Laboratory staff who fill 96-well plates by pipette need a cover that stays on while they work. Open wells dry out and collect dust and splashes, and an uncut cover has to be pierced or lifted for each addition. We want a single-use, pre-slit sealing film, marked so that every well can be named at a glance and the liquid below can be seen.

One person in gloves fits it on the bench by eye, within 0.5 mm, without heat or a machine. It must not stick to gloves or pipette tips, or drop anything into a well. It is used between 4 and 40 °C and meets water, buffers and splashes of ethanol. Long storage and thermal cycling are outside its job.

The maker converts coated films on a die press. Print, coating and cuts register within 0.3 mm, and no piece may be placed by hand.

| Need | Target or limit |
|---|---|
| Plate | ANSI/SLAS 1 and 4: 12 x 8 wells at 9 mm, centred on a 127.76 x 85.48 mm footprint; top face 122.5–124.5 x 80.5–82.3 mm |
| Well mouths | 6.4–7 mm on flat-topped plates; on 5.5 mm raised rims, a dust and splash cover is enough |
| Size once fitted | Inside the plate's footprint |
| Uncut, sealed band between flat-topped wells | At least 1 mm, at the worst fit |
| Pipette tips | Up to 3 mm across at the film; at most 1 N per well |
| Film after a tip leaves | Within 0.5 mm of flat |
| Drying in still air | At most half the loss of an open well |
| Place to hold the sheet | At least 7 mm deep, not sticky |
| Hand force to prepare a sheet | At most 2 N |
| Hand force for other fitting steps, except pressing down | At most 12 N |
| Hand force to remove it from the plate | At most 25 N, through its own grip |
| Volume | 500,000 sheets a year |

## Design

**What the plate and the hand dictate**

Fitting without heat calls for a pressure-sensitive adhesive, and so for a liner that a gloved hand can start. Three loads set the sizes: a 3 mm tip bending the film at a well, a 25 N pull through the grip at removal, and the small forces of getting the liner off.

The panel is 126 x 81 mm. Laid 0.5 mm out, it still ends (127.76 - 126)/2 - 0.5 = 0.38 mm inside the footprint. While it is laid, fingers must stay clear of the plate, and the footprint reaches only (127.76 - 122.5)/2 = 2.6 mm past the shortest plate top, too little for a 7 mm hold. Each end therefore gets a 10 mm tab that comes off afterwards, which makes the sheet 146 x 81 mm.

With both tabs off and glue up to the panel's ends, no grip would be left for removal. The coat therefore stops 7.5 mm short of each tear line. With 0.3 mm of coating error, each end keeps a dry grip at least 7.2 mm deep. On a true-laid film its edge overhangs even the longest plate top by (126 - 124.5)/2 = 0.75 mm, for a finger to catch. The seal outside the end columns is still at least 63 - 7.5 - 0.3 - 0.5 - (49.5 + 3.5) = 1.7 mm wide.

Along the long edges, a film laid 0.5 mm out overhangs the narrowest plate top by 0.25 + 0.5 = 0.75 mm. Glue there would catch gloves, so the coat stops 0.75 + 0.3 = 1.05 mm short of both. That narrows the seal outside rows A and H to 40.5 - 1.05 - 0.3 - 0.5 - (31.5 + 3.5) = 3.65 mm at worst.

**Choices weighed**

| Choice | Option | Result |
|---|---|---|
| Opening | One 6.4 mm slit | Its two lips have no free point, so a tip must stretch them at the slit's ends |
| | Two crossed slits | Four flaps and 12.8 mm of cut, but a 3 mm tip off centre creases them |
| | Three crossed slits | **Chosen:** six flaps that bend less, at the cost of 19.2 mm of cut to dry through and 96 more knives |
| Starting the liner | Liner flush with the film, in one piece | A 0.13 mm stack to pick apart in gloves, then sticky tabs |
| | Liner longer than the film | Easy to catch, but the tabs are sticky once it is off |
| | Liner split under each tab | **Chosen:** folding the tab bares a lip, and the tab keeps a dry strip |
| Cutting the slits | Laser | Melts the edges and leaves an open gap |
| | Knives | **Chosen:** they lift nothing out, so no slug can fall into a well |

**Flaps that bend and come back**

Each slit is 6.4 mm long, so on a true-laid film it ends at the rim of the smallest flat-topped well. A longer one would run onto the sealed land there.

A flap's root line lies 3.2 x cos 30° = 2.77 mm from the well's centre. A centred 3 mm tip leaves 2.77 - 1.5 = 1.27 mm for the bend, so 0.05 mm film strains by at least 0.025/1.27 = 2.0%. I take oriented PP to yield at 48/2000 = 2.4%, so this should leave no set. With 0.5 mm of error towards one flap, 0.77 mm is left and the strain is 0.025/0.77 = 3.2%. A small set then remains, estimated at 0.4 mm.

- Two crossed slits would leave that tip only 3.2/√2 - 1.5 - 0.5 = 0.26 mm, and the flap would crease.
- 5.5 mm slits would raise the off-centre strain to 6.6%.
- Film 0.1 mm thick would raise it to 6.5%.

**Glue kept clear of the tip**

The adhesive is left off in a 5.5 mm window over each well. A 3 mm tip, 0.5 mm off centre, reaches 2.0 mm out. With 0.3 mm of coating error the glue starts at 2.45 mm, so 0.45 mm stays clear. The window matches the 5.5 mm mouths, so on a true-laid film their rims still meet glue.

**Tabs that hold, then tear**

A sheet laid askew may be pulled off by a tab, so the ties are sized for the 25 N of removal. Each tab line has 23 cuts of 2 mm at 3 mm pitch between notch tips 70 mm apart. That leaves 24 ties of 1 mm.

- At 25 N, shared evenly, they see 25/(24 x 0.05) = 21 MPa.
- With a breaking stress taken as 140 MPa, one tie holds 1 x 0.05 x 140 = 7 N. Five near the middle of the tab hold 35 N.
- Pulled from a notch, the ties break one at a time at about 7 N. The panel's dry grip must be held down meanwhile: at 15/79 = 0.19 N/mm, an upward pull of 7 N could start up to 37 mm of the seal behind it.
- Ties of 2 mm would need 14 N each, over the 12 N limit. With ties of 0.5 mm, five would hold only 17.5 N.

The notches are 5.5 mm deep and sharp at the tip, to start the tear. The outline's outer corners have a 0.5 mm radius so that the waste strips cleanly.

**A lip that the fold lays bare**

The liner is split 1.5 mm outside each perforation. If that lip were glued, folding the tab would have to peel it. Bending the film to first yield offers 48² x 0.05/(6 x 2000) = 0.0096 N/mm, while starting the liner takes an estimated 1.0/79 = 0.013 N/mm. The tab could crease at the split and bare nothing.

The panel's dry grip therefore runs on past the perforation to 0.5 mm beyond the split, as a lane of 7.5 + 1.5 + 0.5 = 9.5 mm without adhesive. At 0.3 mm of register error, 0.2 mm is still spare past the split. The lip is bared whether the tab folds at its ties or the loose grip curls back with it. At most, the ties resist the fold. They begin to yield at 24 x 0.05² x 48/6 = 0.48 N·mm, or 0.08 N at a finger 5.75 mm away.

**One laminate, one stroke**

| Piece | Count | Material | Process |
|---|---|---|---|
| Face film | 1 | PP, oriented, clear, 0.05 mm | Die cut: knives stop on the liner |
| Centre liner | 1 | PET, silicone-coated, 0.05 mm | Same stroke; split beforehand by the coater |
| Tab liner | 2 | PET, silicone-coated, 0.05 mm | Same stroke |

The laminate is bought by the roll, already printed with rings, row letters and column numbers, coated with 0.03 mm of acrylic adhesive and back-slit. At 500,000 a year, one steel-rule die makes a sheet per stroke. It has 288 straight knives and two perforating rules, and its outline rule goes through all layers. Every layer shares one outline, so no adhesive lies bare and nothing is placed by hand. PET sheds no fibres, and its even gauge keeps the knife depth steady.

Neighbouring slits end 2.6 mm apart. That is a narrow web for this press, and the uncut liner carries it.

**From roll to pack**

1. The coater prints and coats the PP, laminates the liner and slits it from the back.
2. The press feeds the roll to its printed mark.
3. One stroke cuts slits, perforations and outline, and the waste is wound up.
4. A camera checks the sheets, which are bagged in fifties.

**Check against the brief**

| Target | Verdict |
|---|---|
| Plate and grid | Met: 12 x 8 sets of slits at 9 mm, centred |
| 5.5 mm raised rims | To be tested: slit ends run 0.45 mm onto the rim, so it is a dust and splash cover, expected to suit centred tips only: with the slits held at the rim, a 3 mm tip leaves 2.75 x cos 30° - 1.5 = 0.88 mm for the bend. Laid 0.5 mm out, with the tip put through the middle of the slits, about 0.5 mm is left on the side where the rim is nearer and the film strains by about 5%, so the return to flat is likely to miss: these plates need a closer way to line up the sheet, or the buyer's word, still to be asked, on whether flaps may stay bent there |
| Fitted size | Met: 126 x 81 mm with tabs off, also when laid 0.5 mm out |
| Sealed band, 1 mm | Met: 9 - 3.5 - (3.2 + 0.5 + 0.3) = 1.5 mm beside a 7 mm mouth |
| Tip force, 1 N | To be tested; estimated 0.4 N |
| Back within 0.5 mm of flat | To be tested. Centred 3 mm tip: no set expected. Laid 0.5 mm out: estimated 0.4 mm, with 3.2 x cos 30° - 1.5 - 0.5 = 0.77 mm left for the bend |
| Drying, half | To be tested; estimated at up to 23% of an open well's loss if the cuts close. If they stay 0.025 mm open, it is likely to miss, with up to 75%. The 0.4 mm set estimated after an off-centre tip opens them further, so that well is likely to miss too |
| Hold, 7 mm | Met: 8.5 mm dry strip on each tab and, with the tabs off, at least 7.5 - 0.3 = 7.2 mm at each end of the panel |
| Preparing, 2 N | To be tested; estimated 0.15 N to fold, 1.0 N to start the liner |
| Other fitting steps, 12 N | To be tested; about 7 N to tear a tab, with the panel's dry grip held down so that the seal stays put |
| Removal, 25 N | To be tested; estimated peak 15 N when pulled by the middle of a dry grip, which stays on the panel when the tabs are torn off. Catching its edge in gloves has to be tested too |
| No sticking to tips or gloves | Met at the tip, by 0.45 mm, at the tabs while their strips stay on, at the panel's dry grips, and along the long edges, where the coat stops 1.05 mm short and only dry film can overhang the plate |
| Nothing dropped into a well | No slugs by design; fine debris to be tested |
| 4–40 °C, water, buffers, ethanol | The materials bear -40 to 120 °C; sticking down at 4 °C and splashes are to be tested |
| Naming wells, seeing liquid | Expected from the bought print and the clear film; the print isn't in the model yet, so its artwork has to be drawn, and legibility is to be tested |
| 500,000 a year | To be confirmed: one stroke makes a sheet, but the press rate is not yet known |

The main weakness is drying. Three crossed slits spare a tip off centre the crease that two would give it, but they have half as much cut again: the loss is likely to pass half of an open well's if the cuts stay 0.025 mm open. Before release the opening must change so that the cuts close again after an off-centre tip: a thinner film would bend with less set, but its ties and its drying have to be worked out anew. The flaps of three crossed slits are also longer, and their return to flat is still to be tested. On flat-topped plates, a ring of adhesive 0.45 to 0.75 mm wide also faces vapour and splashes inside each mouth. The dry grips lie loose on the plate's ends, so it has to be tested whether a glove catches one during filling and lifts the seal. The 1.5 mm lip is small and needs a trial in gloves.

design.py (build123d, millimetres) builds the pieces and their assembly, and ends with product, the parts list, where each made piece names the folder of its shop programs. Its other words: bodies: what moves as one, the first standing still; joints: a tree, each at 0 in the pose drawn; after: joints that move first; flexible: thin and springy; order: each copy with the way it comes from, and how far; show: about six seconds of the product at work; stands: false if it is held, hung or bolted down; limbs: a latch, tab or flap that bends as part of its piece; yearly: how many are made in a year; spec: the ratings, loads, sizes and flows of such a product.

FILE: design.py
from build123d import *


# A short-term cover against dust, splashes and drying. It is sold pre-slit: pipette tips pass
# through three closed, crossed slits over each well without piercing

# Sheet: a panel that covers the top of an ANSI/SLAS 1 plate, and a tear-off tab at each end
PANEL_L = 126
WIDTH = 81
TAB_L = 10
CORNER_R = 0.5

# Notches, left sharp at the tip to start the tear
NOTCH_DEPTH = 5.5
NOTCH_SLOPE = 5  # run of the side that chamfers the panel
NOTCH_LEAN = 0.5  # run of the side along the tab

# Layers of the laminate
PP_T = 0.05  # oriented, corona-treated face
ADHESIVE_T = 0.03  # room for the pressure-sensitive acrylic coat under the face
LINER_T = 0.05  # silicone-coated PET

# Well grid to ANSI/SLAS 4, centred on the panel
PITCH = 9
COLUMNS, ROWS = 12, 8
WINDOW_D = 5.5  # free of adhesive over each well: a tip meets bare PP, and the smallest well's rim still meets glue

# Knife cuts
CUT_W = 0.002  # a knife takes nothing out and the cut's edges meet; it is drawn as a hairline
SLIT_L = 6.4  # spans an assay well's mouth; flaps so long should come back to 0.4 of flat behind a tip 3 across, 0.5 off centre
PERF_L = 2
PERF_PITCH = 3
PERF_COUNT = 23  # in each tab line
LIP = 1.5  # the liner is split this far out on each tab, so that folding the tab bares a lip to peel it by

# Free of adhesive: a lane at each end, and a margin along each long edge. The lane leaves the panel a grip when the
# tab is torn off, and runs on over the lip, so that the tab folds away without peeling anything
DRY_GRIP = 7.5  # inside the perforation; at least 7 is left after the coat's register
DRY_MARGIN = 0.5  # past the split, for the coat's register
DRY_LANE_W = DRY_GRIP + LIP + DRY_MARGIN
DRY_EDGE = 1.05  # no glue overhangs the narrowest plate, even with the film laid 0.5 out

TAB_X = PANEL_L / 2
LIP_X = TAB_X + LIP / 2
SPLIT_X = TAB_X + LIP
END_X = TAB_X + TAB_L
EDGE_Y = WIDTH / 2
NOTCH_Y = EDGE_Y - NOTCH_DEPTH
FILM_Z = LINER_T + ADHESIVE_T

WELLS = GridLocations(PITCH, PITCH, COLUMNS, ROWS)
PERFORATIONS = GridLocations(PANEL_L, PERF_PITCH, 2, PERF_COUNT)


def sheet():
    """Panel, tabs and notches: one outline, cut through all layers together."""
    with BuildSketch() as outline:
        Polygon((0, 0), (END_X, 0), (END_X, EDGE_Y), (TAB_X + NOTCH_LEAN, EDGE_Y), (TAB_X, NOTCH_Y),
                (TAB_X - NOTCH_SLOPE, EDGE_Y), (0, EDGE_Y), align=None)
        mirror(about=Plane.YZ)
        mirror(about=Plane.XZ)
        rows = outline.vertices().group_by(Axis.Y)
        fillet(rows[0] + rows[-1], CORNER_R)
    return outline.sketch


def make_face_film():
    with BuildPart() as film:
        extrude(sheet(), amount=PP_T)
        # Three crossed slits over each well make six flaps
        with BuildSketch():
            with Locations(*WELLS):
                Rectangle(SLIT_L, CUT_W)
                Rectangle(SLIT_L, CUT_W, rotation=60)
                Rectangle(SLIT_L, CUT_W, rotation=120)
        extrude(amount=PP_T, mode=Mode.SUBTRACT)
        # Perforated tab lines, from notch to notch
        with BuildSketch():
            with Locations(*PERFORATIONS):
                Rectangle(CUT_W, PERF_L)
        extrude(amount=PP_T, mode=Mode.SUBTRACT)
    return film.part


def make_centre_liner():
    # Covers the panel's adhesive and backs the flaps and both perforations; its lips lie loose under the dry lanes
    with BuildPart() as liner:
        with BuildSketch():
            add(sheet())
            Rectangle(2 * SPLIT_X, WIDTH, mode=Mode.INTERSECT)
        extrude(amount=LINER_T)
    return liner.part


def make_tab_liner():
    # Butts against the centre liner and keeps its tab dry as a grip; it goes when the tab is torn off
    with BuildPart() as liner:
        with BuildSketch():
            with Locations((-SPLIT_X, 0)):
                add(sheet())
            split(bisect_by=Plane.YZ)
        extrude(amount=LINER_T)
    return liner.part


if __name__ == "__main__":
    tab_liner = make_tab_liner()
    assembly = Compound(children=[
        Location((0, 0, FILM_Z)) * make_face_film(),  # Face film-1
        Location((0, 0, 0)) * make_centre_liner(),  # Centre liner-1
        Location((-SPLIT_X, 0, 0), (0, 0, 180)) * tab_liner,  # Tab liner-1
        Location((SPLIT_X, 0, 0)) * tab_liner,  # Tab liner-2
    ])

# Travels in use
TAB_RANGE = [-90, 170]  # down over the plate's end, and back over the panel to peel it
TAB_BEND = 150  # leaves the liner's lip standing free
PEEL_RANGE = [0, 170]
PEEL_BEND = 90
PEEL_X = 20
LINER_AWAY = 40
FLAP_BEND = 75  # clears a tip that is 3 across at the film

TOP_Z = FILM_Z + PP_T
GRIP_X = (SPLIT_X + END_X) / 2
A1_X, A1_Y = -PITCH * (COLUMNS - 1) / 2, PITCH * (ROWS - 1) / 2
FLAPS = {"A1 flap 1": (1, 1), "A1 flap 2": (0, 2), "A1 flap 3": (-1, 1),
         "A1 flap 4": (-1, -1), "A1 flap 5": (0, -2), "A1 flap 6": (1, -1)}


def release(liner, on, x):
    return {"name": f"{liner} off", "type": "slide", "on": on, "moves": liner, "at": [x, 0, LINER_T],
            "axis": [0, 0, -1], "range": [0, LINER_AWAY], "loose": True}


def tab(name, side):
    # A tab folds on its perforation and can be torn off there; only the fold is a joint
    x0, x1 = sorted((side * TAB_X, side * (END_X + 1)))
    return {"name": name, "of": "Face film-1", "box": [[x0, -EDGE_Y - 1, -1], [x1, EDGE_Y + 1, 1]],
            "at": [side * TAB_X, 0, PP_T], "axis": [0, -side, 0], "range": TAB_RANGE}


def flap(name, u, v):
    # Hinged at the middle of its root. Boxes lie square to the sheet, so the two middle ones carry their neighbours' points
    x, y = A1_X + 3 * u * SLIT_L / 8, A1_Y + 3 ** 0.5 * v * SLIT_L / 8
    x0, x1 = A1_X + (2 * u - 1) * SLIT_L / 8, A1_X + (2 * u + 1) * SLIT_L / 8
    return {"name": name, "of": "Face film-1", "box": [[x0, min(A1_Y, y), -1], [x1, max(A1_Y, y), 1]],
            "at": [x, y, 0], "axis": [v, -(3 ** 0.5) * u, 0], "range": [0, FLAP_BEND], "after": {"liner off": LINER_AWAY}}


product = {
    "name": "Pre-slit indexed sealing film for 96-well plates",
    "yearly": 500000,
    "pieces": {
        "Face film": {"folder": "face_film", "material": "PP", "finish": "clear", "flexible": True},
        "Centre liner": {"folder": "centre_liner", "material": "PET", "finish": "#a6a6a2 plastic", "flexible": True},
        "Tab liner": {"folder": "tab_liner", "material": "PET", "finish": "#a6a6a2 plastic", "flexible": True},
    },
    "bodies": {"film": ["Face film-1"], "liner": ["Centre liner-1"], "left strip": ["Tab liner-1"], "right strip": ["Tab liner-2"]},
    "joints": [
        {**release("liner", "film", 0), "after": {"liner peel": PEEL_BEND}},
        release("left strip", "left tab", -GRIP_X),
        release("right strip", "right tab", GRIP_X),
    ],
    "limbs": [
        tab("left tab", -1),
        tab("right tab", 1),
        {"name": "liner peel", "of": "Centre liner-1", "box": [[-END_X, -EDGE_Y - 1, -1], [PEEL_X, EDGE_Y + 1, 1]],
         "at": [PEEL_X, 0, 0], "axis": [0, -1, 0], "range": PEEL_RANGE, "after": {"left tab": TAB_BEND}},
        *[flap(name, u, v) for name, (u, v) in FLAPS.items()],
    ],
    "stands": False,  # in use it is held by its tabs, then stuck on a plate
    # The layers meet as whole webs in the laminator, before the die cuts them together; these steps only give their order
    "order": [
        {"put": ["Face film-1"]},
        {"put": ["Centre liner-1"], "from": [0, 0, -1], "travel": 10},
        {"put": ["Tab liner-1", "Tab liner-2"], "from": [0, 0, -1], "travel": 10},
    ],
    "show": [
        {"move": {"left tab": TAB_BEND}, "seconds": 0.8},
        {"move": {"liner peel": PEEL_BEND}, "seconds": 1.5},
        {"move": {"liner off": LINER_AWAY, "left tab": 0}, "seconds": 1.2},
        {"move": dict.fromkeys(FLAPS, FLAP_BEND), "seconds": 0.9},
        {"move": dict.fromkeys(FLAPS, 0), "seconds": 0.9},
        {"move": {"left tab": TAB_BEND, "right tab": TAB_BEND}, "seconds": 0.8},
    ],
    "spec": {
        "size": [2 * END_X, WIDTH, TOP_Z],
        "grams": 1.6,
        "mates": [["Face film-1", "wells 96"]],
        "wetted": ["Face film-1"],  # its bare windows
        "meets": ["water", "ethanol"],  # ethanol only as splashes
        "range_c": [-40, 120],  # what film and adhesive bear; slits hold no pressure, so an uncut film goes over it to heat or store a plate
        "acts": [
            {"act": "lift", "mate": "sealing film", "grip": "Face film-1", "at": [-END_X, 0, TOP_Z], "by": ["weight"],
             "curve": [[0, 0], [1, 0.02], [50, 0.02]], "source": "worked"},
            {"act": "fold a tab back to bare the liner's lip", "joint": "left tab", "from": 0, "to": TAB_BEND,
             "grip": "Face film-1", "at": [-GRIP_X, 0, FILM_Z], "hold": "Centre liner-1", "by": ["left tab"],
             "curve": [[0, 0], [55, 0.08], [TAB_BEND, 0.15]], "source": "worked"},
            {"act": "peel the liner back by its lip", "joint": "liner peel", "from": 0, "to": PEEL_BEND,
             "grip": "Centre liner-1", "at": [-LIP_X, 0, 0], "hold": "Face film-1", "by": ["adhesive"],
             "curve": [[0, 0], [3, 1.0], [10, 0.5], [PEEL_BEND, 0.5]], "source": "estimate"},
            {"act": "draw the liner away", "joint": "liner off", "from": 0, "to": LINER_AWAY,
             "grip": "Centre liner-1", "at": [PEEL_X, -EDGE_Y, 0], "hold": "Face film-1", "by": ["adhesive"],
             "curve": [[0, 0], [1, 0.5], [LINER_AWAY - 2, 0.5], [LINER_AWAY, 0]], "source": "estimate"},
            {"act": "lay the film on the plate and roll it down", "mate": "SBS plate", "grip": "Face film-1", "at": [0, 0, TOP_Z],
             "by": ["adhesive"], "curve": [[0, 0], [5, 20], [PANEL_L - 5, 20], [PANEL_L, 0]], "source": "estimate"},
            {"act": "tear off a tab", "mate": "SBS plate", "grip": "Tab liner-2", "at": [GRIP_X, -NOTCH_Y, 0], "hold": "Face film-1",
             "by": ["perforation ties"], "curve": [[0, 0], [2, 7], [2 * NOTCH_Y - 2, 7], [2 * NOTCH_Y, 0]], "source": "estimate"},
            {"act": "push a tip through the slits", "mate": "tip 200", "grip": "Face film-1", "at": [A1_X, A1_Y, TOP_Z],
             "by": ["flaps"], "curve": [[0, 0], [1.5, 0.3], [3, 0.2], [10, 0.4]], "source": "estimate"},
            {"act": "draw the tip out", "mate": "tip 200", "grip": "Face film-1", "at": [A1_X, A1_Y, TOP_Z],
             "by": ["flaps"], "curve": [[0, 0.15], [8, 0.05], [10, 0]], "source": "estimate"},
            # Pulled by the middle of the panel's dry grip, with the tabs torn off
            {"act": "seal peel", "mate": "SBS plate", "grip": "Face film-1", "at": [-(TAB_X - DRY_GRIP / 2), 0, TOP_Z],
             "by": ["adhesive"], "curve": [[0, 0], [5, 15], [12, 10], [PANEL_L - 5, 10], [PANEL_L, 0]], "source": "estimate"},
        ],
    },
}
